**Kick-off: micro servo for small crawlers**

We are a small hobby brand selling through model shops and our own catalogue. Builders of 1/24 radio-controlled crawlers strip or stall ordinary micro servos when a wheel jams. We need a stronger micro position servo for steering and for shift and axle-lock linkages. It is a premium product: cost matters less than strength and feel. Plan for 2,000 a year.

**Fit**
- It drops into the usual chassis cut-out for a 23 x 12 mm body and is held by M2 screws at 29 x 7.6 mm. Some chassis have one central screw at each end instead.
- At most 23 mm below the mounting face, 13 mm above it and 36 mm over the mounting ends.
- At most 25 g with lead.
- It takes standard 25-tooth, 4.95 mm horns with an M2.5 centre screw. Its plug is the usual three-pin servo plug at 2.54 mm pitch.

**Performance at 8.4 V**
- Stall torque 1.07 N m, speed 1,090 degrees a second, travel 180 degrees.
- It holds a 3 kg pull on a 10 mm horn for as long as the driver asks.
- Free play at the horn no more than 1 degree.

**Supply**
- 6.0 to 8.4 V from the receiver. Rated input is 19 W, and the receiver's regulator gives 3 A at most.

**Use**
- -10 to 60 C, vehicle vibration of 0.04 g²/Hz, trail dust and grit. No waterproof rating is asked.
- A jammed wheel is normal use, so a short stall must not burn it.
- An owner should be able to change damaged gears with small hand tools.

Processes and suppliers are open.

# The design

**What a jammed wheel does**

The cut-out fixes the body at 23 x 12 mm, so the question is how much torque fits inside. I work out the loads for a jam: 1.07 N m on a 10 mm horn is 107 N sideways on the shaft. The lasting case, 3 kg at 10 mm, is 0.29 N m.

**A motor as wide as the case**

A motor lying along the case would need a right-angle gear and would fill the space under the output, where I want the position sensor. I stand it upright beside the output, 11 mm away, with the gears above both.

A brushed motor would be cheaper, but its brushes carry the full current at every stall. I choose a bought brushless motor, 12 mm in diameter and 15.5 mm long, at 4,400 rpm per volt. With 8.4 V it turns at 36,960 rpm, and at 3.4 A it gives 7.4 mN m. A 10 mm can of the same length has 0.69 times the volume and would give about 0.69 times the torque.

The can's 12 mm bore is exactly as wide as the case, so the side wall runs out to nothing beside it. I cut a 3.5 mm window on each side, which removes the wall wherever it would be thinner than 0.26 mm.

**203 to 1 in a 12 mm width**

The speed target sets the ratio: 36,960 rpm over 1,090 degrees a second is 203. Three stages would need about 5.9 each. With nine-tooth pinions of module 0.3, that means wheels of about 53 teeth, 16 mm across. Four stages fit: 10 to 56, 9 to 28, 8 to 28 and 9 to 30. The first is module 0.15 and the rest 0.3. At an assumed efficiency of 0.72, torque is 7.4 mN m x 203 x 0.72 = 1.08 N m.

A separate axle for every gear would use up the length. The first gear therefore turns freely on the shaft of the third, 5 mm from the motor's axis and 6 mm from the output's. The second turns on a pin almost directly over the motor. That pin is pressed into the top cover, and a post bridging the motor pinion steadies its free end.

At stall the last mesh carries 1.07 N m / 4.08 mm = 262 N on a 4.6 mm face. Plastic and brass are out. The gears I make are hobbed, then case-hardened to 58 HRC. The third pinion, with its shaft, is 18CrNiMo7-6 and the rest are 16MnCr5. The output gear is 9.68 mm across and clears the end wall by 0.11 mm, so it cannot grow. On a 3.2 mm face I estimate 2,430 MPa on its flanks at stall, which is about the static limit for this steel and would leave nothing for shock. A jammed wheel brings shock, so the last two meshes are 2 and 4.6 mm wide instead of 1.4 and 3.2 mm. The flanks then see 2,430 x √(3.2/4.6) = 2,030 MPa at the pitch point. Lower on the pinion, where a single pair of teeth still carries everything, the flank curves more tightly and sees 1.22 times that, or 2,470 MPa. The third mesh comes to the same. Both are past the limit at stall, even if the load spreads evenly over the face. And at stall I estimate that the third shaft bends by some 0.01 mm across that face, more than the teeth give, so the load crowds towards one end and raises the stress. A stiffer shaft would spread it, but both meshes also need wider faces, and the peak of a jam is higher still. The brief leaves another 2 mm of height free, but its 25 g don't allow gears that wide unless I save mass elsewhere.

A small pinion and a large wheel cannot be hobbed side by side in one piece, because the hob would run into the wheel. In the three compound gears each wheel is therefore made separately and pressed on its pinion's teeth, which are turned down to stubs there. The module 0.15 wheel is bought with a plain bore.

The third gear's shaft is a thin section in the load path. Its lower bush takes 232 N x 2.95/9.85 + 81 N x 6.45/9.85 = 123 N, and 2.4 mm away at the shoulder the 1.59 mm journal sees 123 x 2.4 / 0.39 mm³, or about 750 MPa. A thicker journal would thin the first pinion, which has 0.33 mm between bore and tooth roots. The core of 16MnCr5 yields at about 640 MPa, so a stall could bend it for good. That of 18CrNiMo7-6 yields at about 840 MPa, or 1.1 times the stall load, which is too little for shock. I still have to measure the peak of a jam in a crawler and work out a shaft that stands it.

**Holding the horn**

Plain bushes would add play right at the horn, so the output runs in two ball bearings 11.45 mm apart: 5 x 8 x 2 mm in the boss and 2 x 6 x 2.5 mm in the deck. With the pull at the tip of the spline, the upper one sees 107 x 16.35/11.45 + 262 x 7.95/11.45 = 335 N at stall, and about 92 N under the 3 kg pull. Its static rating is near 120 N. A 9.5 mm boss leaves 0.75 mm of wall round it. Hard stalls will mark this bearing in time. I make it replaceable, but with jams in normal use that is no answer. A bronze bush of the same size would carry the load, but at a friction of 0.1 it would take 335 N x 0.1 x 2.5 mm = 0.08 N m and leave 1.00 N m at stall, short of the brief. Before release I need a bearing rated above 335 N, or the bush and a stronger motor. How many jams the ball bearing stands has to be tested before release. A horn pointing over the motor reverses the pull, and then the lower bearing sees 262 x 3.5/11.45 + 107 x 4.9/11.45 = 126 N at stall. That is over its static rating of near 100 N, so it needs a stronger one, which has to be tested too.

The output shaft has a fine spline, a hexagon for the gear, a stop tab and a flat for the sensor. Cutting these would take four operations, so I mould it from 420 stainless powder, with 0.5 degrees of draft on spline and tab. It is then tapped, hardened and ground on journals and hexagon. At the spline root, torsion is 16 x 1,070 x 4.3 / π(4.3⁴ - 2.5⁴) = 77 MPa.

A potentiometer under the deck reads the shaft's tail directly. A magnetic sensor would wear less, but the motor's magnet turns at the same height, 11 mm away. The tab meets two shoulders on the deck at 95 degrees each way, 5 degrees beyond the commanded travel.

**Three milled pieces**

Moulded plastic would be lighter. But the gear room's walls are only 0.55 to 0.7 mm, the bearing seats must hold hundredths under load, and the electronics need a way to lose heat. At 2,000 a year I mill the case from 6061-T6 bar and anodise it black.

The top cover carries the ears, the upper bearing and the gear room, so the upper bearing's load reaches the chassis without crossing a seam. The middle piece holds motor, deck and lower bearing, and has two pilots that centre the top cover with 0.01 mm a side. The bottom cover closes the electronics. Four M1.4 x 22 screws from below clamp all three, with 4.1 mm in the top cover's thread.

**Current, heat and the lead**

One board lies under the motor and is soldered straight to its pins. In a stall at 8.4 V the draw is (3.4² x 2 ohm + 1.7 W) / 8.4 = 2.95 A. At 7.4 V the same winding current would pull over 3 A, so the controller also limits the current at the plug, to 2.95 A. After 2 s of stall it falls back to 0.95 A, which is the lasting torque.

The 1.7 W is my estimate of the board's loss. It leaves through a 7 x 2.4 mm silicone pad, squeezed from 1.75 to 1.3 mm, into the bottom cover. At 3 W/m K the drop is 1.7 x 0.0013 / (3 x 16.8e-6) = 44 K. A film insulates the rest of the floor. The three-wire lead leaves through a rubber grommet that ends flush with the case, so the body still passes the cut-out once the lead is fed through.

**Order of assembly and service**

The top cover lies open side up. The cover bush, pin and upper bearing go in, then the output, third, second and first gears, each straight down and greased. The middle case, already holding the motor, closes over them. The potentiometer follows, wired to the board, then grommet, board and bottom cover. For a gear change the owner takes out four screws and lifts the middle case off the upturned top cover. The upper bearing is only pushed in.

**Check against the brief**

- Cut-out, screw pattern, horn and plug: met, with a 23 x 12 mm body, 2.1 mm holes at 29 x 7.6 mm, a 25-tooth, 4.95 mm spline tapped M2.5 and three pins at 2.54 mm. Open notches take the single central screw.
- Envelope: met, with 21.6 of 23 mm below the mounting face, 12.4 of 13 mm above and 32.2 of 36 mm over the ears.
- Mass: about 24.5 g by calculation, from 22.9 g of pieces, 1.3 g of wire in the lead and some 0.3 g of parts on the board. Each further millimetre of height would add 70 x 0.0078 + 68 x 0.0027 = 0.7 g, with 70 mm² of steel and 68 mm² of aluminium in section. The 24.5 g already come close to 25 g, so the servo has to be weighed.
- Speed: just missed. The 1,090 degrees a second are by calculation without load or friction, and each 0.1 A that friction draws takes 0.1 x 2 / 8.4 = 2.4 % off. The motor needs more rpm per volt, and so more winding current at stall; to be tested.
- Stall torque: 1.08 N m by calculation, to be tested. The reserve for shock is missed: the last two meshes are past their flank limit at stall, and the third shaft stands only 1.1 times the stall load. A stall also loads the upper bearing to almost three times its static rating.
- Travel: met, 180 degrees inside stops 190 degrees apart.
- 3 kg held: missed at 60 C by calculation, otherwise to be tested. The lasting torque is estimated at 0.30 N m against the 0.294 N m needed, a margin of 2 %. The upper bearing stays under its rating. Wear of the third shaft's upper bush is to be tested, and so is heat at 60 C, since the controller cuts torque from 80 C. At 0.95 A the winding gives off 0.95² x 2 = 1.8 W, and 26 cm² of case at an assumed 15 W/m² K then warms by 46 K, to 106 C, which is too much. I have to work out a heat path into the chassis or find a motor that gives off less heat at this torque.
- Free play: 0.7 degrees estimated, to be tested.
- 19 W: exceeded in a stall, which draws 2.95 A x 8.4 V = 25 W for up to 2 s; hard moves are to be tested. Will the buyer allow this? A 19 W cap leaves √((19 - 1.7) / 2) = 2.94 A in the winding, and 1.08 x 2.94 / 3.4 = 0.93 N m.
- 3 A: depends on the controller's limit at the plug, to be tested.
- Short stall: the fall-back is planned, to be tested.
- Cold and vibration: screws have thread lock and the grease is rated to -40 C; to be tested.
- Grit: the upper bearing is shielded, but the seams and motor windows have no seals. To be tested.
- Gear change: to be tested. A small screwdriver opens the case, but its screws are thread-locked, the gears come as pressed sets, and on closing the shaft's flat has to find the sensor's rotor again.
- Cost: not costed.

The model below doesn't yet have a third shaft that stands the shock of a jam, nor last meshes and output bearings that stand a stall, nor a motor that reaches the speed, nor a way to hold 3 kg at 60 C without overheating, and I won't release it without them. Nor will I release it before the buyer has answered on the 19 W, because a cap would miss the stall torque.

design.py (build123d, millimetres) builds the pieces and their assembly, and ends with product, the parts list, where each made piece names the folder of its shop programs. Its other words: bodies: what moves as one, the first standing still; joins: how the copies of a body hold; joints: a tree, each at 0 in the pose drawn; flexible: thin and springy; couples: gears, screws, belts and cables; cables: drawn only; order: each copy with the way it comes from, and how far; show: about six seconds of the product at work; stands: false if it is held, hung or bolted down; mounted: what a wall, door or bench holds; part_of: the larger machine; in_place: wound, tied or threaded where it sits; yearly: how many are made in a year; spec: the ratings, loads, sizes and flows of such a product; drives: what moves each axis; tools: tool points with their payload; tolerances: datums, sizes and fits that matter, by piece. Part 1 of 2:

FILE: design.py
"""Brushless micro servo, 23 x 12 x 29.5: milled aluminium case, four steel spur stages, potentiometer feedback."""
import math
from collections import namedtuple

from build123d import *


# Case: x runs across it and y along it, the motor stands at -y and the output at +y
CASE_W, CASE_L, CASE_H = 12, 23, 29.5
CORNER_R = 0.6
TOP_CHAMFER, FOOT_CHAMFER = 0.4, 0.2
SEAM_Z = 8.2  # bottom cover to middle case
DECK_Z = 19  # gear deck, and seam of the top cover
ROOM_R, ROOM_Y = 5.3, 5.65  # radius and end centres of the oval room in both covers
CEILING_Z = 28.1
FLOOR_Z = 0.6
LEDGE_R, LEDGE_Z = 4.85, 1.5  # the room narrows under the board, past the screw heads
BAY_R, BAY_Z = 4.6, 15.1  # sensor bay of the middle case
PILOT_PLAY, LIP_PLAY = 0.01, 0.05  # a side, in the oval room of the top and of the bottom cover
LIP_H, LIP_GAP = 0.6, 7  # pilot of the bottom cover and its gap for the grommet
PILOT_R, PILOT_ANGLE, PILOT_TOP = 4.45, 50, 20.9  # inner radius about the output, half angle and top of the top cover's two pilots
LEAD_IN, EDGE_BREAK = 0.2, 0.1
BOSS_D, BOSS_H, BOSS_CHAMFER, BOSS_HOLE = 9.5, 1, 0.35, 5.3
EAR_Z, EAR_T, EAR_SPAN, EAR_R, EAR_CHAMFER = 21.6, 1.5, 32.2, 1.8, 0.15
MOUNT_X, MOUNT_Y, MOUNT_D, MOUNT_CHAMFER = 7.6, 29, 2.1, 0.15  # M2 screws of the 23 x 12 micro servo mount
NOTCH_Y, NOTCH_BLEND = 14.3, 1  # open notch for a single screw
WINDOW_W, WINDOW_Z = 3.5, 2.5
RELIEF, RELIEF_H, RELIEF_BLEND = 2.4, 1.1, 0.4

# Screws, M1.4 x 0.3
SCREW_D, SCREW_PITCH, SCREW_CLEAR, SCREW_CORE = 1.4, 0.3, 1.5, 1.1
SCREW_INSET = 1.15
SCREW_HEAD_D, SCREW_HEAD_H = 2, 1
CASE_SCREW_L, CASE_THREAD_L, CASE_CORE_L = 22, 4.7, 5.4
MOTOR_SCREW_L, MOTOR_HEAD_H, MOTOR_SCREW_X, MOTOR_THREAD_L = 2.5, 0.5, 4, 2.2  # low heads, under the second wheel
SCREW_X, SCREW_Y = CASE_W / 2 - SCREW_INSET, CASE_L / 2 - SCREW_INSET
SCREW_SPOTS = [(sx * SCREW_X, sy * SCREW_Y) for sy in (-1, 1) for sx in (-1, 1)]
DRILL_ANGLE = 140

# Gear train, involute, 203 : 1
# At the stall torque the last two meshes carry 262 and 91 N; the output has 0.7 degrees of free play.
Stage = namedtuple("Stage", "module angle pinion wheel centres shift tips backlash")  # shift: outward on the pinion; its wheel takes what the centres leave
Teeth = namedtuple("Teeth", "module angle count shift tip root thinned")
STAGES = [Stage(0.15, 20, 10, 56, 5, 0.35, (1.9, 8.7), 0.03),
          Stage(0.3, 25, 9, 28, 5.5, 0.5, (3.52, 8.6), 0.03),
          Stage(0.3, 25, 8, 28, 5.5, 0.4, (3.18, 8.96), 0.02),
          Stage(0.3, 25, 9, 30, 6, 0.4, (3.49, 9.68), 0.02)]
ROOT_ROOM = 0.25  # in modules, under the mate's tips
OUTPUT_Y = CASE_L / 2 - 5.5
CENTRE_Y = OUTPUT_Y - STAGES[3].centres  # shaft of the third gear, on which the first gear turns
POST_Y = CENTRE_Y - STAGES[2].centres  # pin of the second gear
MOTOR_Y = CENTRE_Y - STAGES[0].centres
BORE_PLAY, PRESS, END_PLAY, WHEEL_GAP = 0.01, 0.01, 0.1, 0.2
FIRST_PRESS, PIN_PRESS = 0.02, 0.015  # first wheel and post pin, which their fit alone holds
HUB_H, HUB_INSET, BORE_CHAMFER = 0.05, 0.02, 0.1  # plain thrust ends of a pinion, inside its roots
STUB_H, SOCKET_ROOM = 0.3, 0.05  # a wheel is pressed on its pinion's teeth, which are turned down to stubs there

# Bronze bushes of the third gear's shaft
Bush = namedtuple("Bush", "bore outside z length")
FLANGE_D, FLANGE_T, BUSH_CHAMFER, BUSH_PRESS = 3.2, 0.15, 0.05, 0.015
DECK_BUSH = Bush(1.6, 2.5, 18.25, 0.9)
COVER_BUSH = Bush(2, 3, CEILING_Z - HUB_H, 1.15)

# Heights of the gears
Pinion = namedtuple("Pinion", "z stub_w height bore")
FIRST_W, SECOND_W, THIRD_W = 0.5, 0.9, 2
THIRD_Z = 21.1
FIRST_Z = DECK_BUSH.z + DECK_BUSH.length
FIRST = Pinion(FIRST_Z, FIRST_W, THIRD_Z - FIRST_Z, DECK_BUSH.bore)
BELL_D, WEB_T = 5.5, 0.4  # the second wheel is hollowed to sit over the post
SECOND_Z = THIRD_Z - WHEEL_GAP - SECOND_W
SECOND = Pinion(SECOND_Z + SECOND_W - WEB_T - HUB_H, WEB_T, 2.85, 1)
THIRD_H = COVER_BUSH.z - END_PLAY - THIRD_Z  # between the shoulders
LOWER_JOURNAL_L, UPPER_JOURNAL_L, JOURNAL_FILLET = 2.8, 1.1, 0.1
PINION_Z, PINION_W = 18.7, 1
GREASE_D, GREASE_H, GREASE_AT = 1.6, 0.8, (3.2, -7.3)

# Post over the motor pinion, and the second gear's pin
POST_R, POST_TOP, WHEEL_ROOM_R = 2.5, SECOND.z, 4.5  # post and stops stand clear of the first wheel
PINION_ROOM_D, PINION_ROOM_Z = 2.5, 19.85
POST_PIN_D, POST_PIN_L = SECOND.bore - BORE_PLAY, 7
PIN_SEAT_D = POST_PIN_D - PIN_PRESS
HANGER_D, HANGER_Z, HANGER_SEAT = 3.2, SECOND.z + SECOND.height + END_PLAY, 3.5  # the pin is pressed into the cover's hanger, and the post steadies its end
PIN_DRILL_D, PIN_DRILL_L = 0.9, HANGER_SEAT + 0.5  # the reamer's pilot hole
BUSH_ROOM_D = 3  # beside the motor's bore, under the deck bush

# Output shaft and its gear
TRAVEL, STOP_ANGLE = 90, 95  # commanded, and to the hard stop
SPLINE_TEETH, SPLINE_D, SPLINE_ROOT, SPLINE_LAND = 25, 4.95, 4.3, 0.13  # 25T micro servo spline
SPLINE_Z, SPLINE_TOP, SPLINE_CHAMFER = 30.2, 34, 0.35
HORN_D, HORN_PITCH, HORN_CORE, HORN_THREAD_L, HORN_CORE_L, HORN_SINK = 2.5, 0.45, 2.05, 4.5, 5.4, 2.9  # M2.5 horn screw
OUTPUT_Z, OUTPUT_W = THIRD_Z + THIRD_W + WHEEL_GAP, 4.6
SEAT_D, SEAT_FLATS, SHANK_D = 6, 5.4, 2.8  # the gear is pressed on the ground flats and corners of a hexagon
DRAFT = 0.5
TAB_R, TAB_T, TAB_Z = 4.1, 1.2, 19.2
STOP_R, STOP_BACK = 3.2, 0.7
TAIL_Z, TAIL_FLAT, TAIL_FLAT_L = 14.2, 0.4, 2  # one flat drives the potentiometer
Bearing = namedtuple("Bearing", "bore outside width z")
UPPER = Bearing(5, 8, 2, CEILING_Z)  # MR85, the largest that the boss takes
LOWER = Bearing(2, 6, 2.5, DECK_Z - 2.6)  # MR62
SEAT_LEAD_IN = 0.15
UPPER_SEAT_D = UPPER.outside
LOWER_SEAT_D = LOWER.outside - PRESS
RING_T, RACE_PLAY, RING_CHAMFER, CAGE_SINK = 0.4, 0.03, 0.08, 0.1
UPPER_RELIEF_D, UPPER_RELIEF_H, LOWER_RELIEF_D = 6.6, 0.1, 5.4  # shoulders touch the outer rings only

# Motor
MOTOR_BORE, MOTOR_D = 12, 11.95
MOTOR_Z, MOTOR_L, CAP_L, CAP_D = 18.2, 15.5, 0.8, 11.8
NOSE_D, NOSE_H, NOSE_SEAT_H = 3, 0.4, 0.5  # the nose centres the motor in a reamed seat
SHAFT_D, SHAFT_END_D, SHAFT_FLAT = 1, 0.8, 0.05
MAGNET_D, MAGNET_L, AIR_GAP, FRONT_T = 5.6, 11.4, 0.2, 2.5
PHASE_PIN_D, HALL_PIN_D, MOTOR_PIN_L = 0.5, 0.3, 1.2
PHASE_PITCH, PHASE_Y = 2.55, -3.05
PHASE_PINS = [(k * PHASE_PITCH, PHASE_Y) for k in (-1, 0, 1)]
HALL_R, HALL_STEP = 4.5, 15
HALL_PINS = [(HALL_R * math.sin(math.radians(k * HALL_STEP)), MOTOR_Y - HALL_R * math.cos(math.radians(k * HALL_STEP))) for k in range(-2, 3)]

# Potentiometer
POT_W, POT_R, POT_H, POT_Z = 7.5, 2.5, 3.5, 15.9
POT_PLAY = 0.3  # across its seat: the output's tail centres it, and it is bonded as it stands
ROTOR_D, ROTOR_L, ROTOR_FLOAT, POT_PRESS = 3.4, 2.5, 0.1, 0.03
POT_PITCH, POT_PIN_Y, POT_PIN_L, POT_WIRE_D = 1.3, 3.2, 1.2, 0.6

# Board
BOARD_R, BOARD_Y, BOARD_T = 4.8, 5.75, 0.8
BOARD_TOP = MOTOR_Z - MOTOR_L
PIN_PLAY = 0.2
LEAD_PITCH, LEAD_Y, LEAD_HOLE = 1.5, 6.9, 0.7
POT_HOLES, POT_HOLE = [(-3.45, 7.55), (-3.8, 6.3), (-2.85, 6.75)], 0.4
POT_LOOP = [(2.2, 3.6, 9), (3.4, 6.2, 9.6), (1.4, 8.7, 10.4), (-1.6, 8.5, 10), (-3.3, 7, 7.5)]
FILM_R, FILM_T = 4.7, 0.1
PAD_Y, PAD_W, PAD_L, PAD_R, PAD_T = 4.85, 7, 2.4, 0.5, 1.75  # soft thermal pad, squeezed between the floor and the bridges' supply copper

# Lead, grommet and plug
WIRE_D, WIRE_Z = 1, 6.85
GROMMET_W, GROMMET_FLANGE, WIRE_WEB = 4.7, 1, 0.7
GROMMET_MOUTH, GROMMET_FLARE_L = 5.5, 1  # it ends flush with the case, in a notch that widens outward
FOOT_SQUEEZE = 0.1  # its flange holds the board's free end down on the pad
GROMMET_H = 2 * (SEAM_Z - WIRE_Z)
GROMMET_SQUEEZE = 0.4  # the middle case presses the neck onto the wires
BEAD_L, BEAD_W, BEAD_H, BEAD_R = 4.6, 1.8, 0.9, 0.2  # silicone over the lead's solder joints
HANK_AT, HANK_TURN = (1.2, 40.5), 25  # the folded lead stands in an upright plane, turned from the y axis
RISE = [(0, 13, 6.85), (0, 17.6, 6), (0, 21.8, 5.5), (0, 25.6, 6.7), (-0.1, 29.3, 9.6), (-0.2, 33.2, 13.1)]
HANK = [  # along that plane, and height
    (-3.8, 16.6), (-3.6, 20), (-4.2, 23.7), (-5.1, 28.3), (-4.2, 31.6), (-1.1, 33.1), (2.1, 31.3), (3.2, 27.3), (3.2, 23.1), (3.1, 19.4),
    (4, 16.2), (6.3, 11.9), (8.9, 6.6), (8.7, 2.9), (5.8, 1.3), (2.5, 3.3), (1.1, 8.1), (0.6, 16.2), (-0.5, 20), (-1.1, 23.4),
    (-2.1, 28.2), (-1.9, 30), (-0.8, 30.8), (0.3, 30), (0.8, 27.8), (0.9, 23.3), (1, 19.7), (1.6, 16.2), (2.2, 8.2), (3.4, 4),
    (5.7, 2.5), (7.6, 3.7), (7.6, 6.6), (5.3, 11.3), (2.8, 16.2), (2.1, 19.5), (2, 23.2), (2, 27.4), (1.1, 30.7), (-1, 31.9),
    (-3.1, 30.9), (-3.7, 28.2), (-2.5, 23.5), (-1.7, 20), (-1.4, 17.2)]
TIE_AT, TIE_Z, TIE_PITCH, TIE_TURNS = -0.3, 17.1, 1.7, 3
TIE_A, TIE_B, TIE_W, TIE_T, TIE_TAIL = 4.7, 2.5, 1.6, 1.1, 0.7
PLUG_AT, PLUG_TURN = -1.3, 41
PLUG_L, PLUG_W, PLUG_T, PLUG_PITCH, PLUG_KEY = 14, 7.8, 2.6, 2.54, 0.4  # JR servo plug
PLUG_WINDOW_Z, PLUG_WINDOW_H, PLUG_WINDOW_DEEP, LATCH_L, LATCH_W, LATCH_SLIT = 5.7, 1.5, 0.9, 3.8, 1.3, 0.35
CAVITY_W, PLUG_MOUTH, PLUG_FLOOR = 1.7, 1, 0.7
CONTACT_L, CRIMP_D = 10, 1.5

UP = (Align.CENTER, Align.CENTER, Align.MIN)
DOWN = (Align.CENTER, Align.CENTER, Align.MAX)


def level(z):
    return Plane.XY.offset(z)


def polar(r, angle):
    return r * math.cos(angle), r * math.sin(angle)


def point_length(d):
    return d / 2 / math.tan(math.radians(DRILL_ANGLE / 2))


def rim_at(part, z, r):
    """The circular edges of radius r at height z."""
    return [e for e in part.edges().filter_by(GeomType.CIRCLE) if abs(e.radius - r) < 1e-4 and abs(e.center().Z - z) < 1e-4]


# Outlines that the pieces share

def case_outline():
    with BuildSketch(mode=Mode.PRIVATE) as outline:
        RectangleRounded(CASE_W, CASE_L, CORNER_R)
    return outline.sketch


def oval(r, start=-ROOM_Y, end=ROOM_Y):
    with BuildSketch(mode=Mode.PRIVATE) as outline:
        with Locations((0, (start + end) / 2)):
            SlotCenterToCenter(end - start, 2 * r, rotation=90)
    return outline.sketch


def ear_slab():
    with BuildSketch(mode=Mode.PRIVATE) as outline:
        RectangleRounded(CASE_W, EAR_SPAN, EAR_R)
    return outline.sketch


def ear_outline():
    with BuildSketch(mode=Mode.PRIVATE) as outline:
        add(ear_slab())
        with Locations((0, EAR_SPAN / 2), (0, -EAR_SPAN / 2)):
            SlotCenterToCenter(EAR_SPAN - 2 * NOTCH_Y, MOUNT_D, rotation=90, mode=Mode.SUBTRACT)
        fillet([v for v in outline.vertices() if abs(abs(v.Y) - EAR_SPAN / 2) < 1e-4 and abs(v.X) < MOUNT_D], NOTCH_BLEND)
    return outline.sketch


def foot_outline():
    """The underside, between the four reliefs for the screw heads."""
    with BuildSketch(mode=Mode.PRIVATE) as outline:
        Rectangle(CASE_W, CASE_L)
        with GridLocations(CASE_W, CASE_L, 2, 2):
            RectangleRounded(2 * RELIEF, 2 * RELIEF, RELIEF - SCREW_INSET, mode=Mode.SUBTRACT)
        fillet([v for v in outline.vertices() if abs(v.X) > CASE_W / 2 - 1e-4 or abs(v.Y) > CASE_L / 2 - 1e-4], RELIEF_BLEND)
    return outline.sketch


def lip_outline():
    """Two pilots under the middle case that enter the bottom cover."""
    with BuildSketch(mode=Mode.PRIVATE) as outline:
        add(oval(ROOM_R - LIP_PLAY))
        add(oval(BAY_R), mode=Mode.SUBTRACT)
        Rectangle(CASE_W, CASE_L, align=(Align.CENTER, Align.MAX), mode=Mode.SUBTRACT)
        Rectangle(LIP_GAP, CASE_L, mode=Mode.SUBTRACT)
    return outline.sketch


def deck_islands():
    """What stands on the deck beside the post: a pilot at each end and the two stops of the output."""
    with BuildSketch(mode=Mode.PRIVATE) as stop:
        with Locations(Location((0, OUTPUT_Y), 90 - STOP_ANGLE) * Pos(0, -TAB_T / 2)):
            Rectangle(CASE_W, CASE_W, align=(Align.MIN, Align.MAX))
        with Locations((0, STOP_BACK)):
            Rectangle(ROOM_R - LEAD_IN, CASE_W, align=Align.MIN, mode=Mode.INTERSECT)
        with Locations((0, OUTPUT_Y)):
            Circle(STOP_R, mode=Mode.SUBTRACT)
        with Locations((0, CENTRE_Y)):
            Circle(WHEEL_ROOM_R + SEAT_LEAD_IN, mode=Mode.SUBTRACT)
    with BuildSketch(mode=Mode.PRIVATE) as pilot:
        with Locations((0, ROOM_Y)):
            Circle(ROOM_R - PILOT_PLAY)
            spread = CASE_W * math.tan(math.radians(PILOT_ANGLE))
            Polygon((0, 0), (spread, CASE_W), (-spread, CASE_W), align=None, mode=Mode.INTERSECT)
        with Locations((0, OUTPUT_Y)):
            Circle(PILOT_R, mode=Mode.SUBTRACT)
    with BuildSketch(mode=Mode.PRIVATE) as islands:
        add([stop.sketch, stop.sketch.mirror(Plane.YZ), pilot.sketch, pilot.sketch.mirror(Plane.XZ)])
    return islands.sketch


def post_outline():
    with BuildSketch(mode=Mode.PRIVATE) as outline:
        with Locations((0, POST_Y)):
            Circle(POST_R)
        with Locations((0, CENTRE_Y - WHEEL_ROOM_R)):
            Rectangle(CASE_W, CASE_W, align=(Align.CENTER, Align.MIN), mode=Mode.SUBTRACT)
    return outline.sketch


def notch_side():
    """The +x flank of the grommet's notch, from the room outward."""
    return [(GROMMET_W / 2, ROOM_Y + ROOM_R / 2), (GROMMET_W / 2, CASE_L / 2 - GROMMET_FLARE_L), (GROMMET_MOUTH / 2, CASE_L / 2)]


def notch_outline():
    with BuildSketch(mode=Mode.PRIVATE) as outline:
        Polygon(*notch_side(), *((-x, y) for x, y in reversed(notch_side())), align=None)
    return outline.sketch


def pot_outline(play=0.0):
    with BuildSketch(mode=Mode.PRIVATE) as outline:
        RectangleRounded(POT_W + play, POT_W + play, POT_R + play / 2)
    return outline.sketch


def d_section(d, flat):
    """A round with one flat, so deep, on -y."""
    with BuildSketch(mode=Mode.PRIVATE) as outline:
        Circle(d / 2)
        with Locations((0, flat)):
            Rectangle(2 * d, d, mode=Mode.INTERSECT)
    return outline.sketch


def tab_outline():
    """The output's stop tab, on +y."""
    with BuildSketch(mode=Mode.PRIVATE) as outline:
        Rectangle(TAB_T, CASE_W, align=(Align.CENTER, Align.MIN))
        Circle(TAB_R, mode=Mode.INTERSECT)
    return outline.sketch


def involute(angle):
    return math.tan(angle) - angle


def stage_teeth(stage):
    """Pinion and wheel, with their tip and root radii; the backlash is taken off the wheel."""
    module, alpha, mean = stage.module, math.radians(stage.angle), (stage.pinion + stage.wheel) / 2
    working = math.acos(module * mean * math.cos(alpha) / stage.centres)
    both = mean * (involute(working) - involute(alpha)) / math.tan(alpha)
    return [Teeth(module, stage.angle, count, shift, tip_d / 2, module * (count / 2 - 1 - ROOT_ROOM + shift), thinned)
            for count, shift, tip_d, thinned in zip((stage.pinion, stage.wheel), (stage.shift, both - stage.shift), stage.tips, (0, stage.backlash))]


PINIONS, WHEELS = zip(*(stage_teeth(stage) for stage in STAGES))


def gear_outline(teeth):
    """Involute teeth with round roots, the first on +x."""
    alpha, pitch_r, tip = math.radians(teeth.angle), teeth.module * teeth.count / 2, teeth.tip
    base, step = pitch_r * math.cos(alpha), 2 * math.pi / teeth.count
    at_pitch = (teeth.module * (math.pi / 2 + 2 * teeth.shift * math.tan(alpha)) - teeth.thinned) / (2 * pitch_r)
    foot = max(base, teeth.root + ROOT_ROOM * teeth.module)
    first, last = math.acos(base / foot), math.acos(base / tip)
    flank = [(base / math.cos(a), at_pitch + involute(alpha) - involute(a)) for a in (first + (last - first) * k / 4 for k in range(5))]
    at_foot, at_tip = flank[0][1], flank[-1][1]
    with BuildSketch(mode=Mode.PRIVATE) as outline:
        with BuildLine():
            for mid in (k * step for k in range(teeth.count)):
                for side, arc in ((-1, flank[:3]), (-1, flank[2:]), (1, flank[:3]), (1, flank[2:])):
                    ThreePointArc(*(polar(r, mid + side * a) for r, a in arc))
                RadiusArc(polar(tip, mid - at_tip), polar(tip, mid + at_tip), -tip)
                ThreePointArc(polar(foot, mid + at_foot), polar(teeth.root, mid + step / 2), polar(foot, mid + step - at_foot))
        make_face()
    return outline.sketch


def stub_r(teeth):
    return round(teeth.root + STUB_H, 1)


def hub_r(teeth):
    return teeth.root - HUB_INSET


def stub_waste(teeth):
    """The ring that is turned off the teeth where the wheel sits."""
    with BuildSketch(mode=Mode.PRIVATE) as ring:
        Circle(teeth.tip + STUB_H)
        Circle(stub_r(teeth), mode=Mode.SUBTRACT)
    return ring.sketch


def socket_pilot_d(teeth):
    return round(2 * (teeth.root + SOCKET_ROOM), 1)


def socket_outline(teeth):
    """The splined hole of a wheel: tight on the tips of its pinion's stubs, clear of their roots."""
    with BuildSketch(mode=Mode.PRIVATE) as outline:
        add(gear_outline(teeth))
        Circle(stub_r(teeth) - PRESS / 2, mode=Mode.INTERSECT)
        Circle(socket_pilot_d(teeth) / 2)
    return outline.sketch


def seat_outline(over=0.0):
    """The output gear's socket, or so much larger across flats and corners."""
    with BuildSketch(mode=Mode.PRIVATE) as outline:
        RegularPolygon((SEAT_FLATS + over) / 2, 6, major_radius=False, rotation=90)
        Circle((SEAT_D + over) / 2, mode=Mode.INTERSECT)
    return outline.sketch


def draft_over(length):
    return length * math.tan(math.radians(DRAFT))


def spline_outline(less=0.0):
    step, land = 2 * math.pi / SPLINE_TEETH, SPLINE_LAND / SPLINE_D
    tip, root = SPLINE_D / 2 - less, SPLINE_ROOT / 2 - less
    tooth = [(root, land / 2 - step / 2), (tip, -land), (tip, land), (root, step / 2 - land / 2)]
    with BuildSketch(mode=Mode.PRIVATE) as outline:
        Polygon(*(polar(r, k * step + a) for k in range(SPLINE_TEETH) for r, a in tooth), align=None)
    return outline.sketch


# Case

def make_top_cover():
    with BuildPart() as ears:
        extrude(level(EAR_Z) * ear_outline(), EAR_T)
        chamfer(ears.edges().group_by(Axis.Z)[-1], EAR_CHAMFER)
    with BuildPart() as cover:
        extrude(level(DECK_Z) * case_outline(), CASE_H - DECK_Z)
        chamfer(cover.edges().group_by(Axis.Z)[-1], TOP_CHAMFER)
        add(ears.part)
        with Locations((0, OUTPUT_Y, CASE_H)):
            Cylinder(BOSS_D / 2, BOSS_H, align=UP)
        chamfer(cover.edges().group_by(Axis.Z)[-1], BOSS_CHAMFER)
        with Locations(level(EAR_Z + EAR_T)), GridLocations(MOUNT_X, MOUNT_Y, 2, 2):
            CounterSinkHole(MOUNT_D / 2, MOUNT_D / 2 + MOUNT_CHAMFER, EAR_T, 90)

        # gear room, with a hanger for the post pin and the seat of the bush
        extrude(level(DECK_Z) * oval(ROOM_R), CEILING_Z - DECK_Z, mode=Mode.SUBTRACT)
        chamfer(cover.faces().sort_by(Axis.Z)[0].inner_wires()[0].edges(), LEAD_IN)
        with Locations((0, POST_Y, HANGER_Z)):
            Cylinder(HANGER_D / 2, CEILING_Z - HANGER_Z, align=UP)
            Cylinder(PIN_SEAT_D / 2, HANGER_SEAT, align=UP, mode=Mode.SUBTRACT)
            Cylinder(PIN_DRILL_D / 2, PIN_DRILL_L, align=UP, mode=Mode.SUBTRACT)
        with Locations((0, CENTRE_Y, COVER_BUSH.z)):
            Cylinder(COVER_BUSH.outside / 2, COVER_BUSH.length, align=UP, mode=Mode.SUBTRACT)

        # seat of the upper bearing
        with Locations((0, OUTPUT_Y, UPPER.z)):
            Cylinder(UPPER_SEAT_D / 2, UPPER.width, align=UP, mode=Mode.SUBTRACT)
            Cylinder(UPPER_RELIEF_D / 2, UPPER.width + UPPER_RELIEF_H, align=UP, mode=Mode.SUBTRACT)
            Cylinder(BOSS_HOLE / 2, CASE_H, align=UP, mode=Mode.SUBTRACT)
        chamfer(rim_at(cover, CEILING_Z, UPPER_SEAT_D / 2), SEAT_LEAD_IN)
        chamfer(rim_at(cover, CEILING_Z, COVER_BUSH.outside / 2) + rim_at(cover, HANGER_Z, PIN_SEAT_D / 2), BORE_CHAMFER)

        # tapped corners
        with Locations(level(DECK_Z)), Locations(*SCREW_SPOTS):
            Cylinder(SCREW_D / 2, CASE_THREAD_L, align=UP, mode=Mode.SUBTRACT)
            Cylinder(SCREW_CORE / 2, CASE_CORE_L, align=UP, mode=Mode.SUBTRACT)
            with Locations((0, 0, CASE_CORE_L)):
                Cone(SCREW_CORE / 2, 0, point_length(SCREW_CORE), align=UP, mode=Mode.SUBTRACT)
    return cover.part


def make_middle_case():
    with BuildPart() as case:
        extrude(level(SEAM_Z) * case_outline(), DECK_Z - SEAM_Z)
        extrude(level(SEAM_Z - LIP_H) * lip_outline(), LIP_H)
        extrude(level(DECK_Z) * deck_islands(), PILOT_TOP - DECK_Z, dir=(0, 0, 1))
        extrude(level(DECK_Z) * post_outline(), POST_TOP - DECK_Z)

        # motor bore with its windows, seat of the nose and room for the pinion
        with Locations((0, MOTOR_Y, SEAM_Z)):
            Box(CASE_W, WINDOW_W, MOTOR_Z - SEAM_Z, align=UP, mode=Mode.SUBTRACT)
            Cylinder(MOTOR_BORE / 2, MOTOR_Z - SEAM_Z, align=UP, mode=Mode.SUBTRACT)
        with Locations((0, MOTOR_Y, MOTOR_Z)):
            Cylinder(NOSE_D / 2, NOSE_SEAT_H, align=UP, mode=Mode.SUBTRACT)
            Cylinder(PINION_ROOM_D / 2, PINION_ROOM_Z - MOTOR_Z, align=UP, mode=Mode.SUBTRACT)

        # sensor bay and the potentiometer's seat
        extrude(level(SEAM_Z) * oval(BAY_R, MOTOR_Y), BAY_Z - SEAM_Z, mode=Mode.SUBTRACT)
        extrude(Pos(0, OUTPUT_Y, BAY_Z) * pot_outline(POT_PLAY), POT_Z - BAY_Z, mode=Mode.SUBTRACT)

        # seats of the bush, the post pin and the lower bearing
        with Locations((0, CENTRE_Y, MOTOR_Z)):
            Cylinder(BUSH_ROOM_D / 2, MOTOR_Z - BAY_Z, align=DOWN, mode=Mode.SUBTRACT)
            Cylinder(DECK_BUSH.outside / 2, DECK_Z - MOTOR_Z, align=UP, mode=Mode.SUBTRACT)
        with Locations((0, POST_Y, POST_TOP)):
            Cylinder(SECOND.bore / 2, POST_TOP - PINION_ROOM_Z, align=DOWN, mode=Mode.SUBTRACT)
        chamfer(rim_at(case, DECK_Z, DECK_BUSH.outside / 2) + rim_at(case, POST_TOP, SECOND.bore / 2), BORE_CHAMFER)
        with Locations((0, OUTPUT_Y, DECK_Z)):
            Cylinder(LOWER_SEAT_D / 2, DECK_Z - LOWER.z, align=DOWN, mode=Mode.SUBTRACT)
            Cylinder(LOWER_RELIEF_D / 2, DECK_Z - POT_Z, align=DOWN, mode=Mode.SUBTRACT)
        chamfer(rim_at(case, DECK_Z, LOWER_SEAT_D / 2), SEAT_LEAD_IN)

        # screw holes
        with Locations(level(DECK_Z)), Locations(*SCREW_SPOTS):
            Cylinder(SCREW_CLEAR / 2, DECK_Z - SEAM_Z, align=DOWN, mode=Mode.SUBTRACT)
        with Locations((-MOTOR_SCREW_X, MOTOR_Y, DECK_Z), (MOTOR_SCREW_X, MOTOR_Y, DECK_Z)):
            Cylinder(SCREW_CLEAR / 2, DECK_Z - MOTOR_Z, align=DOWN, mode=Mode.SUBTRACT)
    return case.part


def make_bottom_cover():
    with BuildPart() as cover:
        extrude(foot_outline(), RELIEF_H)
        chamfer(cover.edges().group_by(Axis.Z)[0], FOOT_CHAMFER)
        extrude(level(RELIEF_H) * case_outline(), SEAM_Z - RELIEF_H)

        # room for the board
        extrude(level(FLOOR_Z) * oval(LEDGE_R), LEDGE_Z - FLOOR_Z, mode=Mode.SUBTRACT)
        extrude(level(LEDGE_Z) * oval(ROOM_R), SEAM_Z - LEDGE_Z, mode=Mode.SUBTRACT)
        chamfer(cover.faces().sort_by(Axis.Z)[-1].inner_wires()[0].edges(), LEAD_IN)

        # motor bore with its windows, notch for the grommet, screw holes
        with Locations((0, MOTOR_Y, WINDOW_Z)):
            Box(CASE_W, WINDOW_W, SEAM_Z, align=UP, mode=Mode.SUBTRACT)
            Cylinder(MOTOR_BORE / 2, SEAM_Z, align=UP, mode=Mode.SUBTRACT)
        extrude(level(SEAM_Z) * notch_outline(), -GROMMET_H, mode=Mode.SUBTRACT)
        with Locations(*SCREW_SPOTS):
            Cylinder(SCREW_CLEAR / 2, SEAM_Z, align=UP, mode=Mode.SUBTRACT)
    return cover.part


# Gears: turned and hobbed, each wheel pressed on its pinion

def hollow_pinion(pinion, teeth):
    """Stubs for the wheel under the full teeth, and a thrust hub at each end. The bore is sized before hardening and not lapped after."""
    with BuildPart() as part:
        Cylinder(hub_r(teeth), pinion.height, align=UP)
        extrude(level(HUB_H) * gear_outline(teeth), pinion.height - 2 * HUB_H)
        extrude(stub_waste(teeth), HUB_H + pinion.stub_w, mode=Mode.SUBTRACT)
        Hole(pinion.bore / 2)
        chamfer(rim_at(part, pinion.height, pinion.bore / 2), BORE_CHAMFER)
    return part.part


def make_first_pinion():
    return hollow_pinion(FIRST, PINIONS[1])


def make_second_pinion():
    return hollow_pinion(SECOND, PINIONS[2])


def make_third_pinion():
    """Cut on its shaft; z = 0 is the lower shoulder."""
    teeth, lower_r = PINIONS[3], (DECK_BUSH.bore - BORE_PLAY) / 2
    with BuildPart() as pinion:
        extrude(gear_outline(teeth), THIRD_H)
        extrude(stub_waste(teeth), THIRD_W, mode=Mode.SUBTRACT)
        Cylinder(lower_r, LOWER_JOURNAL_L, align=DOWN)
        with Locations((0, 0, THIRD_H)):
            Cylinder((COVER_BUSH.bore - BORE_PLAY) / 2, UPPER_JOURNAL_L, align=UP)
        fillet(rim_at(pinion, 0, lower_r), JOURNAL_FILLET)
        ends = pinion.edges().filter_by(GeomType.CIRCLE).group_by(Axis.Z)
        chamfer(ends[0] + ends[-1], BORE_CHAMFER)
    return pinion.part


def make_second_wheel():
    with BuildPart() as wheel:
        extrude(gear_outline(WHEELS[1]), SECOND_W)
        Cylinder(BELL_D / 2, SECOND_W - WEB_T, align=UP, mode=Mode.SUBTRACT)
        extrude(socket_outline(PINIONS[2]), SECOND_W, mode=Mode.SUBTRACT)
    return wheel.part


def make_third_wheel():
    with BuildPart() as wheel:
        extrude(gear_outline(WHEELS[2]), THIRD_W)
        extrude(socket_outline(PINIONS[3]), THIRD_W, mode=Mode.SUBTRACT)
    return wheel.part


def make_output_gear():
    with BuildPart() as wheel:
        extrude(gear_outline(WHEELS[3]), OUTPUT_W)
        extrude(seat_outline(), OUTPUT_W, mode=Mode.SUBTRACT)
    return wheel.part


def output_shaft_body(stock=0.0):
    """The shaft without its tapped hole; stock stands on the seat, the two journals and their shoulders."""
    shoulder, collar = LOWER.z + LOWER.width - stock, UPPER.z - END_PLAY + stock
    journal_r, tail_r = UPPER.bore / 2 + stock, LOWER.bore / 2 + stock
    with BuildPart() as spline:
        loft([level(SPLINE_Z) * spline_outline(), level(SPLINE_TOP) * spline_outline(draft_over(SPLINE_TOP - SPLINE_Z))], ruled=True)
        with Locations((0, 0, SPLINE_TOP)):
            top_r = SPLINE_D / 2 - SPLINE_CHAMFER
            Cone(top_r + SPLINE_D, top_r, SPLINE_D, align=DOWN, mode=Mode.INTERSECT)
    with BuildPart() as shaft:
        extrude(level(OUTPUT_Z) * seat_outline(PRESS + 2 * stock), collar - OUTPUT_Z)
        chamfer(shaft.edges().group_by(Axis.Z)[-1], BORE_CHAMFER + 2 * stock)
        with BuildSketch(Plane.XZ):
            Polygon((0, TAIL_Z), (tail_r - LEAD_IN, TAIL_Z), (tail_r, TAIL_Z + LEAD_IN), (tail_r, shoulder), (SHANK_D / 2, shoulder),
                    (SHANK_D / 2 + draft_over(OUTPUT_Z - shoulder), OUTPUT_Z), (journal_r, OUTPUT_Z), (journal_r, SPLINE_Z), (0, SPLINE_Z), align=None)
        revolve(axis=Axis.Z)
        extrude(level(OUTPUT_Z) * tab_outline(), TAB_Z - OUTPUT_Z, taper=DRAFT)
        add(spline.part)
        with Locations((0, TAIL_FLAT - LOWER.bore / 2, TAIL_Z)):
            Box(SHANK_D, SHANK_D, TAIL_FLAT_L, align=(Align.CENTER, Align.MAX, Align.MIN), mode=Mode.SUBTRACT)
    return shaft.part


def make_output_shaft():
    """Spline, seat, stop tab and flat are moulded from metal powder, as no hob here is fine enough for the spline."""
    with BuildPart() as shaft:
        add(output_shaft_body())
        with Locations((0, 0, SPLINE_TOP)):
            CounterSinkHole(HORN_D / 2, HORN_SINK / 2, HORN_THREAD_L, 90)
            Cylinder(HORN_CORE / 2, HORN_CORE_L, align=DOWN, mode=Mode.SUBTRACT)
        with Locations((0, 0, SPLINE_TOP - HORN_CORE_L)):
            Cone(0, HORN_CORE / 2, point_length(HORN_CORE), align=DOWN, mode=Mode.SUBTRACT)
    return shaft.part


def make_cover_bush():
    with BuildPart() as bush:
        Cylinder((COVER_BUSH.outside + BUSH_PRESS) / 2, COVER_BUSH.length, align=UP)
        chamfer(bush.edges().group_by(Axis.Z)[-1], BORE_CHAMFER)
        Hole(COVER_BUSH.bore / 2)
        chamfer(rim_at(bush, 0, COVER_BUSH.bore / 2), BUSH_CHAMFER)
    return bush.part


def make_deck_bush():
    """Its flange is the first gear's thrust face."""
    with BuildPart() as bush:
        Cylinder((DECK_BUSH.outside + BUSH_PRESS) / 2, DECK_BUSH.length, align=UP)
        chamfer(bush.edges().group_by(Axis.Z)[0], BUSH_CHAMFER)
        with Locations((0, 0, DECK_BUSH.length)):
            Cylinder(FLANGE_D / 2, FLANGE_T, align=DOWN)
        Hole(DECK_BUSH.bore / 2)
        chamfer(rim_at(bush, DECK_BUSH.length, DECK_BUSH.bore / 2), BORE_CHAMFER)
    return bush.part


# Board, film, pad and grommet

def make_control_board():
    with BuildPart() as board:
        extrude(oval(BOARD_R, -BOARD_Y, BOARD_Y), BOARD_T)
        with Locations(*PHASE_PINS):
            Hole((PHASE_PIN_D + PIN_PLAY) / 2)
        with Locations(*HALL_PINS):
            Hole((HALL_PIN_D + PIN_PLAY) / 2)
        with Locations((0, LEAD_Y)), GridLocations(LEAD_PITCH, 0, 3, 1):
            Hole(LEAD_HOLE / 2)
        with Locations(*POT_HOLES):
            Hole(POT_HOLE / 2)
    return board.part


def make_insulating_film():
    with BuildPart() as film:
        extrude(oval(FILM_R), FILM_T)
        with BuildSketch(), Locations((0, PAD_Y)):
            RectangleRounded(PAD_W + PIN_PLAY, PAD_L + PIN_PLAY, PAD_R)
        extrude(amount=FILM_T, mode=Mode.SUBTRACT)
    return film.part


def make_thermal_pad():
    with BuildPart() as pad:
        with BuildSketch():
            RectangleRounded(PAD_W, PAD_L, PAD_R)
        extrude(amount=PAD_T)
    return pad.part


def wire_way():
    """Three round ways side by side, seen along the lead."""
    with BuildSketch(mode=Mode.PRIVATE) as way:
        with GridLocations(WIRE_D, 0, 3, 1):
            Circle(WIRE_D / 2)
        Rectangle(2 * WIRE_D, WIRE_WEB)
    return way.sketch


def grommet_body():
    """A flared neck in the notch, and a flange inside that stands on the board; the lead runs at z = 0."""
    inside = oval(ROOM_R - GROMMET_FLANGE)
    with BuildPart() as grommet:
        with BuildSketch(level(GROMMET_H / 2 + GROMMET_SQUEEZE)):
            add(notch_outline())
            add(inside, mode=Mode.SUBTRACT)
        extrude(amount=-GROMMET_H - GROMMET_SQUEEZE)
        with BuildSketch(level(GROMMET_H / 2)):
            add(oval(ROOM_R))
            add(inside, mode=Mode.SUBTRACT)
            Rectangle(GROMMET_MOUTH + GROMMET_FLANGE, CASE_L, align=(Align.CENTER, Align.MIN), mode=Mode.INTERSECT)
        extrude(amount=BOARD_TOP - FOOT_SQUEEZE - SEAM_Z)
    return grommet.part


def make_grommet():
    with BuildPart() as grommet:
        add(grommet_body())
        extrude(Plane.XZ * wire_way(), -CASE_L, mode=Mode.SUBTRACT)
    return grommet.part


# Bought parts

def make_first_wheel():
    """A plain stock wheel; the first pinion's stubs grip its bore like a knurl."""
    with BuildPart() as wheel:
        extrude(gear_outline(WHEELS[0]), FIRST_W)
        Hole(stub_r(PINIONS[1]) - FIRST_PRESS / 2)
    return wheel.part


def make_motor_pinion():
    with BuildPart() as pinion:
        extrude(gear_outline(PINIONS[0]), PINION_W)
        extrude(d_section(SHAFT_END_D, SHAFT_FLAT), PINION_W, mode=Mode.SUBTRACT)
    return pinion.part


def make_gear_grease():
    with BuildPart() as grease:
        Cylinder(GREASE_D / 2, GREASE_H, align=UP)
        fillet(grease.edges().group_by(Axis.Z)[-1], GREASE_D / 3)
    return grease.part


def make_wire_bead():
    with BuildPart() as bead:
        with BuildSketch():
            SlotOverall(BEAD_L, BEAD_W)
        extrude(amount=BEAD_H)
        fillet(bead.edges().group_by(Axis.Z)[-1], BEAD_R)
        with GridLocations(LEAD_PITCH, 0, 3, 1):
            Hole(WIRE_D / 2)
    return bead.part


def make_motor_can():
    """Can and winding; the front face lies at z = 0."""
    with BuildPart() as can:
        Cylinder(MOTOR_D / 2, MOTOR_L - CAP_L, align=DOWN)
        chamfer(can.edges().filter_by(GeomType.CIRCLE), EDGE_BREAK)
        Cylinder((NOSE_D - BORE_PLAY) / 2, NOSE_H, align=UP)
        chamfer(can.edges().group_by(Axis.Z)[-1], EDGE_BREAK)
        with Locations((0, 0, -FRONT_T)):
            Cylinder(MAGNET_D / 2 + AIR_GAP, MOTOR_L, align=DOWN, mode=Mode.SUBTRACT)
        Hole((SHAFT_D + RACE_PLAY) / 2)
        with GridLocations(2 * MOTOR_SCREW_X, 0, 2, 1):
            Cylinder(SCREW_D / 2, MOTOR_THREAD_L, align=DOWN, mode=Mode.SUBTRACT)
    return can.part


def make_motor_end_cap():
    """Rear bearing, Hall sensors and the eight pins."""
    with BuildPart() as cap:
        with Locations((0, 0, -MOTOR_L)):
            Cylinder(CAP_D / 2, CAP_L, align=UP)
        with Locations((0, 0, CAP_L - MOTOR_L)):
            Cylinder(NOSE_D / 2, MOTOR_L - CAP_L - FRONT_T - MAGNET_L - END_PLAY, align=UP)
        with Locations((0, 0, CAP_L / 3 - MOTOR_L)):
            Cylinder((SHAFT_D + RACE_PLAY) / 2, MOTOR_L, align=UP, mode=Mode.SUBTRACT)
        for pins, d in ((PHASE_PINS, PHASE_PIN_D), (HALL_PINS, HALL_PIN_D)):
            with Locations(*((x, y - MOTOR_Y, -MOTOR_L) for x, y in pins)):
                Cylinder(d / 2, MOTOR_PIN_L, align=DOWN)
    return cap.part


def make_motor_rotor():
    with BuildPart() as rotor:
        with Locations((0, 0, CAP_L / 2 - MOTOR_L)):
            Cylinder(SHAFT_D / 2, PINION_Z - MOTOR_Z + MOTOR_L - CAP_L / 2, align=UP)
        extrude(level(PINION_Z - MOTOR_Z) * d_section(SHAFT_END_D, SHAFT_FLAT), PINION_W)
        with Locations((0, 0, -FRONT_T - END_PLAY / 2)):
            Cylinder(MAGNET_D / 2, MAGNET_L, align=DOWN)
    return rotor.part


def make_pot_body():
    """The front face lies at z = 0."""
    with BuildPart() as pot:
        extrude(pot_outline(), -POT_H)
        chamfer(pot.edges().group_by(Axis.Z)[-1], LEAD_IN)
        Cylinder((ROTOR_D + ROTOR_FLOAT) / 2, ROTOR_L + ROTOR_FLOAT, align=DOWN, mode=Mode.SUBTRACT)
        with Locations((0, POT_PIN_Y - OUTPUT_Y, -POT_H)), GridLocations(POT_PITCH, 0, 3, 1):
            Box(POT_WIRE_D, HALL_PIN_D, POT_PIN_L, align=DOWN)
    return pot.part


def make_pot_rotor():
    """Hollow, and floating in its body: the output's tail carries it."""
    with BuildPart() as rotor:
        Cylinder(ROTOR_D / 2, ROTOR_L, align=DOWN)
        extrude(d_section(LOWER.bore - POT_PRESS, TAIL_FLAT), -ROTOR_L, mode=Mode.SUBTRACT)
        chamfer(rotor.faces().sort_by(Axis.Z)[-1].inner_wires()[0].edges(), LEAD_IN)
    return rotor.part


def inner_ring(bearing):
    with BuildPart() as ring:
        Cylinder(bearing.bore / 2 + RING_T, bearing.width, align=UP)
        with Locations((0, 0, bearing.width / 2)):
            Cylinder((bearing.bore + bearing.outside) / 4, bearing.width / 2)
        Hole(bearing.bore / 2)
    return ring.part


def outer_ring(bearing):
    with BuildPart() as ring:
        Cylinder(bearing.outside / 2, bearing.width, align=UP)
        chamfer(ring.edges().filter_by(GeomType.CIRCLE), RING_CHAMFER)
        Hole(bearing.bore / 2 + RING_T + RACE_PLAY / 2)
        with Locations((0, 0, bearing.width / 2)):
            Cylinder((bearing.bore + bearing.outside) / 4 + RACE_PLAY / 2, bearing.width / 2 + RACE_PLAY, mode=Mode.SUBTRACT)
        with Locations((0, 0, 0), (0, 0, bearing.width)):
            Cylinder(bearing.outside / 2 - RING_T, 2 * CAGE_SINK, mode=Mode.SUBTRACT)  # recessed sides
    return ring.part


def make_post_pin():
    with BuildPart() as pin:
        Cylinder(POST_PIN_D / 2, POST_PIN_L, align=UP)
        chamfer(pin.edges().filter_by(GeomType.CIRCLE), RING_CHAMFER)
    return pin.part


def micro_screw(length, head_h):
    """Pan head with a cross recess; the head bears at z = 0."""
    with BuildPart() as screw:
        Cylinder(SCREW_HEAD_D / 2, head_h, align=UP)
        fillet(screw.edges().group_by(Axis.Z)[-1], 0.3 * head_h)
        with Locations((0, 0, head_h)), PolarLocations(0, 2, angular_range=180):
            Box(0.6 * SCREW_HEAD_D, 0.15 * SCREW_HEAD_D, head_h, mode=Mode.SUBTRACT)
        Cylinder(SCREW_D / 2, length, align=DOWN)
        chamfer(screw.edges().group_by(Axis.Z)[0], SCREW_PITCH / 2)
    return screw.part


def make_plug_housing():
    """The mouth lies at z = 0, the row of contacts along x, the latches on -y."""
    face, latch_z = -PLUG_T / 2, PLUG_WINDOW_Z + PLUG_WINDOW_H
    with BuildPart() as plug:
        Box(PLUG_W, PLUG_T, PLUG_L, align=UP)
        chamfer(plug.edges().filter_by(Axis.Z).group_by(Axis.Y)[-1], PLUG_KEY)
        with Locations((0, face, PLUG_WINDOW_Z)):
            Box(PLUG_W, 2 * PLUG_WINDOW_DEEP, PLUG_WINDOW_H, align=UP, mode=Mode.SUBTRACT)
        with GridLocations(PLUG_PITCH, 0, 3, 1):
            Box(PLUG_MOUTH, PLUG_MOUTH, PLUG_L, align=UP, mode=Mode.SUBTRACT)
            with Locations((0, 0, PLUG_FLOOR)):
                Box(CAVITY_W, CAVITY_W, PLUG_L, align=UP, mode=Mode.SUBTRACT)
            with Locations((0, face, latch_z)), GridLocations(LATCH_W + LATCH_SLIT, 0, 2, 1):
                Box(LATCH_SLIT, PLUG_T - CAVITY_W + EDGE_BREAK, LATCH_L, align=UP, mode=Mode.SUBTRACT)
    return plug.part


def make_plug_contact():
    with BuildPart() as contact:
        Box(CAVITY_W, CAVITY_W, CONTACT_L - LATCH_L, align=UP)
        Cylinder(CRIMP_D / 2, CONTACT_L, align=UP)
        Hole((WIRE_D + PIN_PLAY) / 2)
    return contact.part


def make_twist_tie():
    """Three turns round the hank and a loose end; the hank's plane is YZ."""
    steps = 12
    turns = [(TIE_B * math.copysign(abs(math.sin(a)) ** 0.7, -math.sin(a)), TIE_A * math.copysign(abs(math.cos(a)) ** 0.7, math.cos(a)),
              TIE_PITCH * a / (2 * math.pi)) for a in (2 * math.pi * k / steps for k in range(2, TIE_TURNS * steps - 1))]
    x, y, z = turns[-1]
    with BuildPart() as tie:
        with BuildLine():
            path = Spline(*turns, (x - TIE_T / 2, TIE_A + TIE_TAIL, z + TIE_T / 2))
        with BuildSketch(Plane(path @ 0, x_dir=(path % 0).cross(Vector(0, 0, 1)), z_dir=path % 0)):
            Ellipse(TIE_T / 2, TIE_W / 2)
        sweep(path=path, binormal=Edge.make_spline([path @ (k / 200) + (0, 0, 1) for k in range(201)]))
    return tie.part


# Places

def meshing(turn, teeth, mate_teeth, toward):
    """How far a mate is turned so that it meshes; toward is the bearing from the gear to its mate."""
    return toward + 180 - (180 - (toward - turn) * teeth) / mate_teeth


THIRD_TURN = meshing(0, STAGES[3].wheel, STAGES[3].pinion, -90)
SECOND_TURN = meshing(THIRD_TURN, STAGES[2].wheel, STAGES[2].pinion, -90)
FIRST_TURN = meshing(SECOND_TURN, STAGES[1].wheel, STAGES[1].pinion, 90)
MOTOR_TURN = meshing(FIRST_TURN, STAGES[0].wheel, STAGES[0].pinion, -90)
HANK_PLACE = Location((*HANK_AT, 0), -HANK_TURN)
PLUG_PLACE = HANK_PLACE * Location((0, PLUG_AT, 0), HANK_TURN - PLUG_TURN)


def placed(place, x, y, z):
    return list((place * Pos(x, y, z)).position)


def cable(d, finish, points, start=None, end=None):
    """A wire on the case through the points, each passed in the mean direction of its neighbours."""
    spots = [Vector(*p) for p in points]
    legs = [(b - a).normalized() for a, b in zip(spots, spots[1:])]
    ways = [Vector(*start) if start else legs[0], *((a + b).normalized() for a, b in zip(legs, legs[1:])), Vector(*end) if end else legs[-1]]
    return {"d": d, "finish": finish, "through": [["case", [round(v, 2) for v in p], [round(v, 2) for v in w]] for p, w in zip(spots, ways)]}


def lead_wire(k, finish):
    """Wire k of the flat lead, from its hole in the board through grommet and hank to its contact."""
    inner = ROOM_Y + ROOM_R - GROMMET_FLANGE
    bend = inner - LEAD_Y
    inside = [(k * LEAD_PITCH, LEAD_Y, BOARD_TOP), (k * LEAD_PITCH, LEAD_Y, WIRE_Z - bend)]
    inside += [(k * WIRE_D, y, WIRE_Z) for y in (inner, CASE_L / 2)]
    points = [*inside, *((x + k * WIRE_D, y, z) for x, y, z in RISE), *(placed(HANK_PLACE, k * WIRE_D, u, z) for u, z in HANK),
              *(placed(PLUG_PLACE, k * PLUG_PITCH, 0, z) for z in (PLUG_L - 1, PLUG_FLOOR + CONTACT_L))]
    wire = cable(WIRE_D, finish, points)
    for stop, way in zip(wire["through"], [(0, 0, 1)] * 2 + [(0, 1, 0)] * 3):
        stop[2] = way
    wire["through"][-2][2] = (0, 0, -1)
    return wire


def pot_wire(k, finish):
    """Wire k from its pin to its hole, with a loop in the bay that lets it be soldered while the board lies beside the case."""
    (x, y), step = POT_HOLES[k + 1], k * POT_WIRE_D
    points = [(k * POT_PITCH, POT_PIN_Y, POT_Z - POT_H - POT_PIN_L), *((u, v, z + step) for u, v, z in POT_LOOP), (x, y, BOARD_TOP + 1), (x, y, BOARD_TOP)]
    return cable(POT_WIRE_D, finish, points, (0, 0, -1), (0, 0, -1))

if __name__ == "__main__":
    case_screw, motor_screw, contact = micro_screw(CASE_SCREW_L, SCREW_HEAD_H), micro_screw(MOTOR_SCREW_L, MOTOR_HEAD_H), make_plug_contact()
    assembly = Compound(children=[
        Location((0, 0, 0)) * make_middle_case(),  # Middle case-1
        Location((0, 0, 0)) * make_top_cover(),  # Top cover-1
        Location((0, 0, 0)) * make_bottom_cover(),  # Bottom cover-1
        *[Location((x, y, RELIEF_H), (180, 0, 0)) * case_screw for x, y in SCREW_SPOTS],  # Case screw, thread lock
        Location((0, MOTOR_Y, MOTOR_Z)) * make_motor_can(),  # Motor stator-1
        Location((0, MOTOR_Y, MOTOR_Z)) * make_motor_end_cap(),  # Motor end cap-1
        Location((0, MOTOR_Y, MOTOR_Z), MOTOR_TURN) * make_motor_rotor(),  # Motor rotor-1
        *[Location((x, MOTOR_Y, DECK_Z)) * motor_screw for x in (-MOTOR_SCREW_X, MOTOR_SCREW_X)],  # Motor screw, thread lock
        Location((0, MOTOR_Y, PINION_Z), MOTOR_TURN) * make_motor_pinion(),  # Motor pinion-1
        Location((0, CENTRE_Y, DECK_BUSH.z)) * make_deck_bush(),  # Deck bush-1
        Location((0, CENTRE_Y, COVER_BUSH.z)) * make_cover_bush(),  # Cover bush-1
        Location((0, POST_Y, HANGER_Z + HANGER_SEAT - POST_PIN_L)) * make_post_pin(),  # Post pin-1
        Location((0, CENTRE_Y, FIRST.z + HUB_H), FIRST_TURN) * make_first_wheel(),  # First wheel-1
        Location((0, CENTRE_Y, FIRST.z), FIRST_TURN) * make_first_pinion(),  # First pinion-1
        Location((0, POST_Y, SECOND_Z), SECOND_TURN) * make_second_wheel(),  # Second wheel-1
        Location((0, POST_Y, SECOND.z), SECOND_TURN) * make_second_pinion(),  # Second pinion-1
        Location((0, CENTRE_Y, THIRD_Z), THIRD_TURN) * make_third_wheel(),  # Third wheel-1
        Location((0, CENTRE_Y, THIRD_Z), THIRD_TURN) * make_third_pinion(),  # Third pinion-1
        Location((0, OUTPUT_Y, 0)) * make_output_shaft(),  # Output shaft-1
        Location((0, OUTPUT_Y, OUTPUT_Z)) * make_output_gear(),  # Output gear-1
        Location((*GREASE_AT, DECK_Z)) * make_gear_grease(),  # Gear grease-1
        Location((0, OUTPUT_Y, UPPER.z)) * inner_ring(UPPER),  # Upper bearing inner ring-1
        Location((0, OUTPUT_Y, UPPER.z)) * outer_ring(UPPER),  # Upper bearing outer ring-1
        Location((0, OUTPUT_Y, LOWER.z)) * inner_ring(LOWER),  # Lower bearing inner ring-1
        Location((0, OUTPUT_Y, LOWER.z)) * outer_ring(LOWER),  # Lower bearing outer ring-1
        Location((0, OUTPUT_Y, POT_Z)) * make_pot_body(),  # Potentiometer body-1
        Location((0, OUTPUT_Y, POT_Z)) * make_pot_rotor(),  # Potentiometer rotor-1
        Location((0, 0, BOARD_TOP - BOARD_T)) * make_control_board(),  # Control board-1
        Location((0, LEAD_Y, BOARD_TOP)) * make_wire_bead(),  # Wire bead-1
        Location((0, 0, FLOOR_Z)) * make_insulating_film(),  # Insulating film-1
        Location((0, PAD_Y, FLOOR_Z)) * make_thermal_pad(),  # Thermal pad-1
        Location((0, 0, WIRE_Z)) * make_grommet(),  # Grommet-1
        PLUG_PLACE * make_plug_housing(),  # Plug housing-1
        *[PLUG_PLACE * Pos(k * PLUG_PITCH, 0, PLUG_FLOOR) * contact for k in (-1, 0, 1)],  # Plug contact
        HANK_PLACE * Pos(0, TIE_AT, TIE_Z) * make_twist_tie(),  # Twist tie-1
    ])

ALUMINIUM, GEAR_STEEL, BRONZE, RUBBER = "aluminium 6061-T6", "case-hardening steel 16MnCr5", "phosphor bronze", "rubber NBR"
SHAFT_STEEL, CASE_FINISH = "stainless steel 420", "black anodised"
MOTOR = "brushless servo motor 12 x 15.5, 8.4 V, 4400 KV, 2 ohm, 7.4 mN m at 3.4 A, Hall sensors, with a 10-tooth pinion of module 0.15"
POT = "servo potentiometer 7.5 mm, 5k linear over 220 degrees, floating rotor for a 2 mm D shaft"
PLUG = "JR servo plug, 3 pin, 2.54 mm, 3 A, on a flat lead 3 x 26 AWG"
UPPER_NAME, LOWER_NAME = "ball bearing MR85ZZ, shielded, narrow series 5 x 8 x 2", "ball bearing MR62, open, 2 x 6 x 2.5"
CASE_SCREWS = [f"Case screw, thread lock-{k + 1}" for k in range(len(SCREW_SPOTS))]
MOTOR_SCREWS = ["Motor screw, thread lock-1", "Motor screw, thread lock-2"]
CONTACTS = ["Plug contact-1", "Plug contact-2", "Plug contact-3"]
ABOVE, BELOW = [0, 0, 1], [0, 0, -1]
STALL = 1.07
ON_SEAM = [SCREW_X + SCREW_INSET / 2, SCREW_Y - SCREW_HEAD_D, DECK_Z]
TRUE, DEPTH, GROUND = 0.02, 0.02, 0.01  # zone of a gear's centre; plus or minus on a cut and on a ground height
STUB_BAND = 0.006  # over size, so that every wheel is tight on its stubs
SEAT_BAND, SOCKET_BAND = 0.004, 0.011  # plus or minus across the output's hexagon: ground on the shaft, broached and hardened in the gear


def screw_entry(head, length, grams):
    return {"bought": f"micro {head} head screw M1.4 x {length}, cross recess", "material": "steel", "finish": "nickel", "grams": grams,
            "threads": [{"male": True, "d": SCREW_D, "pitch": SCREW_PITCH, "from": [0, 0, 0], "to": [0, 0, -length]}]}


def fit(d, y, z, size, position=None, toward=1):
    """A round on the centre line, named by a point on its skin."""
    return {"at": [0, y + toward * d / 2, z], "size": size, **({"position": position} if position else {})}


def height(x, y, z, within):
    return {"at": [x, y, z], "place": within}


def drawing(datums, *features):
    return {"general": "ISO 2768-fH", "datums": datums, "features": list(features)}


def stub_fit(teeth, z):
    return {"at": [stub_r(teeth), 0, z], "size": [0, STUB_BAND]}


def pinion_drawing(pinion, teeth):
    face = pinion.bore / 2 + 2 * BORE_CHAMFER
    return drawing([[face, 0, 0], [pinion.bore / 2, 0, pinion.height / 2]],
                   fit(pinion.bore, 0, pinion.height / 2, "H7"), stub_fit(teeth, HUB_H + pinion.stub_w / 2), height(face, 0, pinion.height, GROUND))


def wheel_drawing(teeth, width):
    socket = [stub_r(teeth) - PRESS / 2, 0, width - WEB_T / 2]
    return drawing([socket, [BELL_D / 2 + STUB_H, 0, 0]], {"at": socket, "size": "JS7"})


def seat_fits(over, z, band):
    """Corners and flats of the output's hexagon."""
    flats = (polar((SEAT_FLATS + over) / 2, k * math.pi / 3) for k in range(6))
    return [fit(SEAT_D + over, 0, z, [-band, band]), *(height(x, y, z, band / 2) for x, y in flats)]


def bush_drawing(bush, face_z, other_z):
    return drawing([[(bush.outside + BUSH_PRESS) / 2, 0, bush.length / 2], [bush.outside / 2 - 2 * BORE_CHAMFER, 0, face_z]],
                   fit(bush.bore, 0, bush.length / 2, "H7", TRUE), fit(bush.outside + BUSH_PRESS, 0, bush.length / 2, "js7"),
                   height(bush.outside / 2 + (FLANGE_D - bush.outside) / 4 if other_z < face_z else bush.bore / 2 + BORE_CHAMFER, 0, other_z, DEPTH))


def spindle(name, y, **more):
    return {"name": name, "type": "hinge", "on": "case", "moves": name, "at": [0, y, OUTPUT_Z], "axis": [0, 0, 1], **more}


def mesh(follows, drive, stage, pinion, wheel):
    return {"follows": follows, "drive": drive, "ratio": -stage.wheel / stage.pinion, "between": [pinion, wheel]}


product = {
    "name": "Brushless micro RC servo",
    "yearly": 2000,
    "pieces": {
        "Top cover": {"folder": "top_cover", "material": ALUMINIUM, "finish": CASE_FINISH,
                      "threads": [{"male": False, "d": SCREW_D, "pitch": SCREW_PITCH, "from": [x, y, DECK_Z], "to": [x, y, DECK_Z + CASE_THREAD_L]}
                                  for x, y in SCREW_SPOTS]},
        "Middle case": {"folder": "middle_case", "material": ALUMINIUM, "finish": CASE_FINISH},
        "Bottom cover": {"folder": "bottom_cover", "material": ALUMINIUM, "finish": CASE_FINISH},
        "First pinion": {"folder": "first_pinion", "material": GEAR_STEEL, "finish": "steel"},
        "Second wheel": {"folder": "second_wheel", "material": GEAR_STEEL, "finish": "steel"},
        "Second pinion": {"folder": "second_pinion", "material": GEAR_STEEL, "finish": "steel"},
        "Third wheel": {"folder": "third_wheel", "material": GEAR_STEEL, "finish": "steel"},
        "Third pinion": {"folder": "third_pinion", "material": "case-hardening steel 18CrNiMo7-6", "finish": "steel"},
        "Output gear": {"folder": "output_gear", "material": GEAR_STEEL, "finish": "steel"},
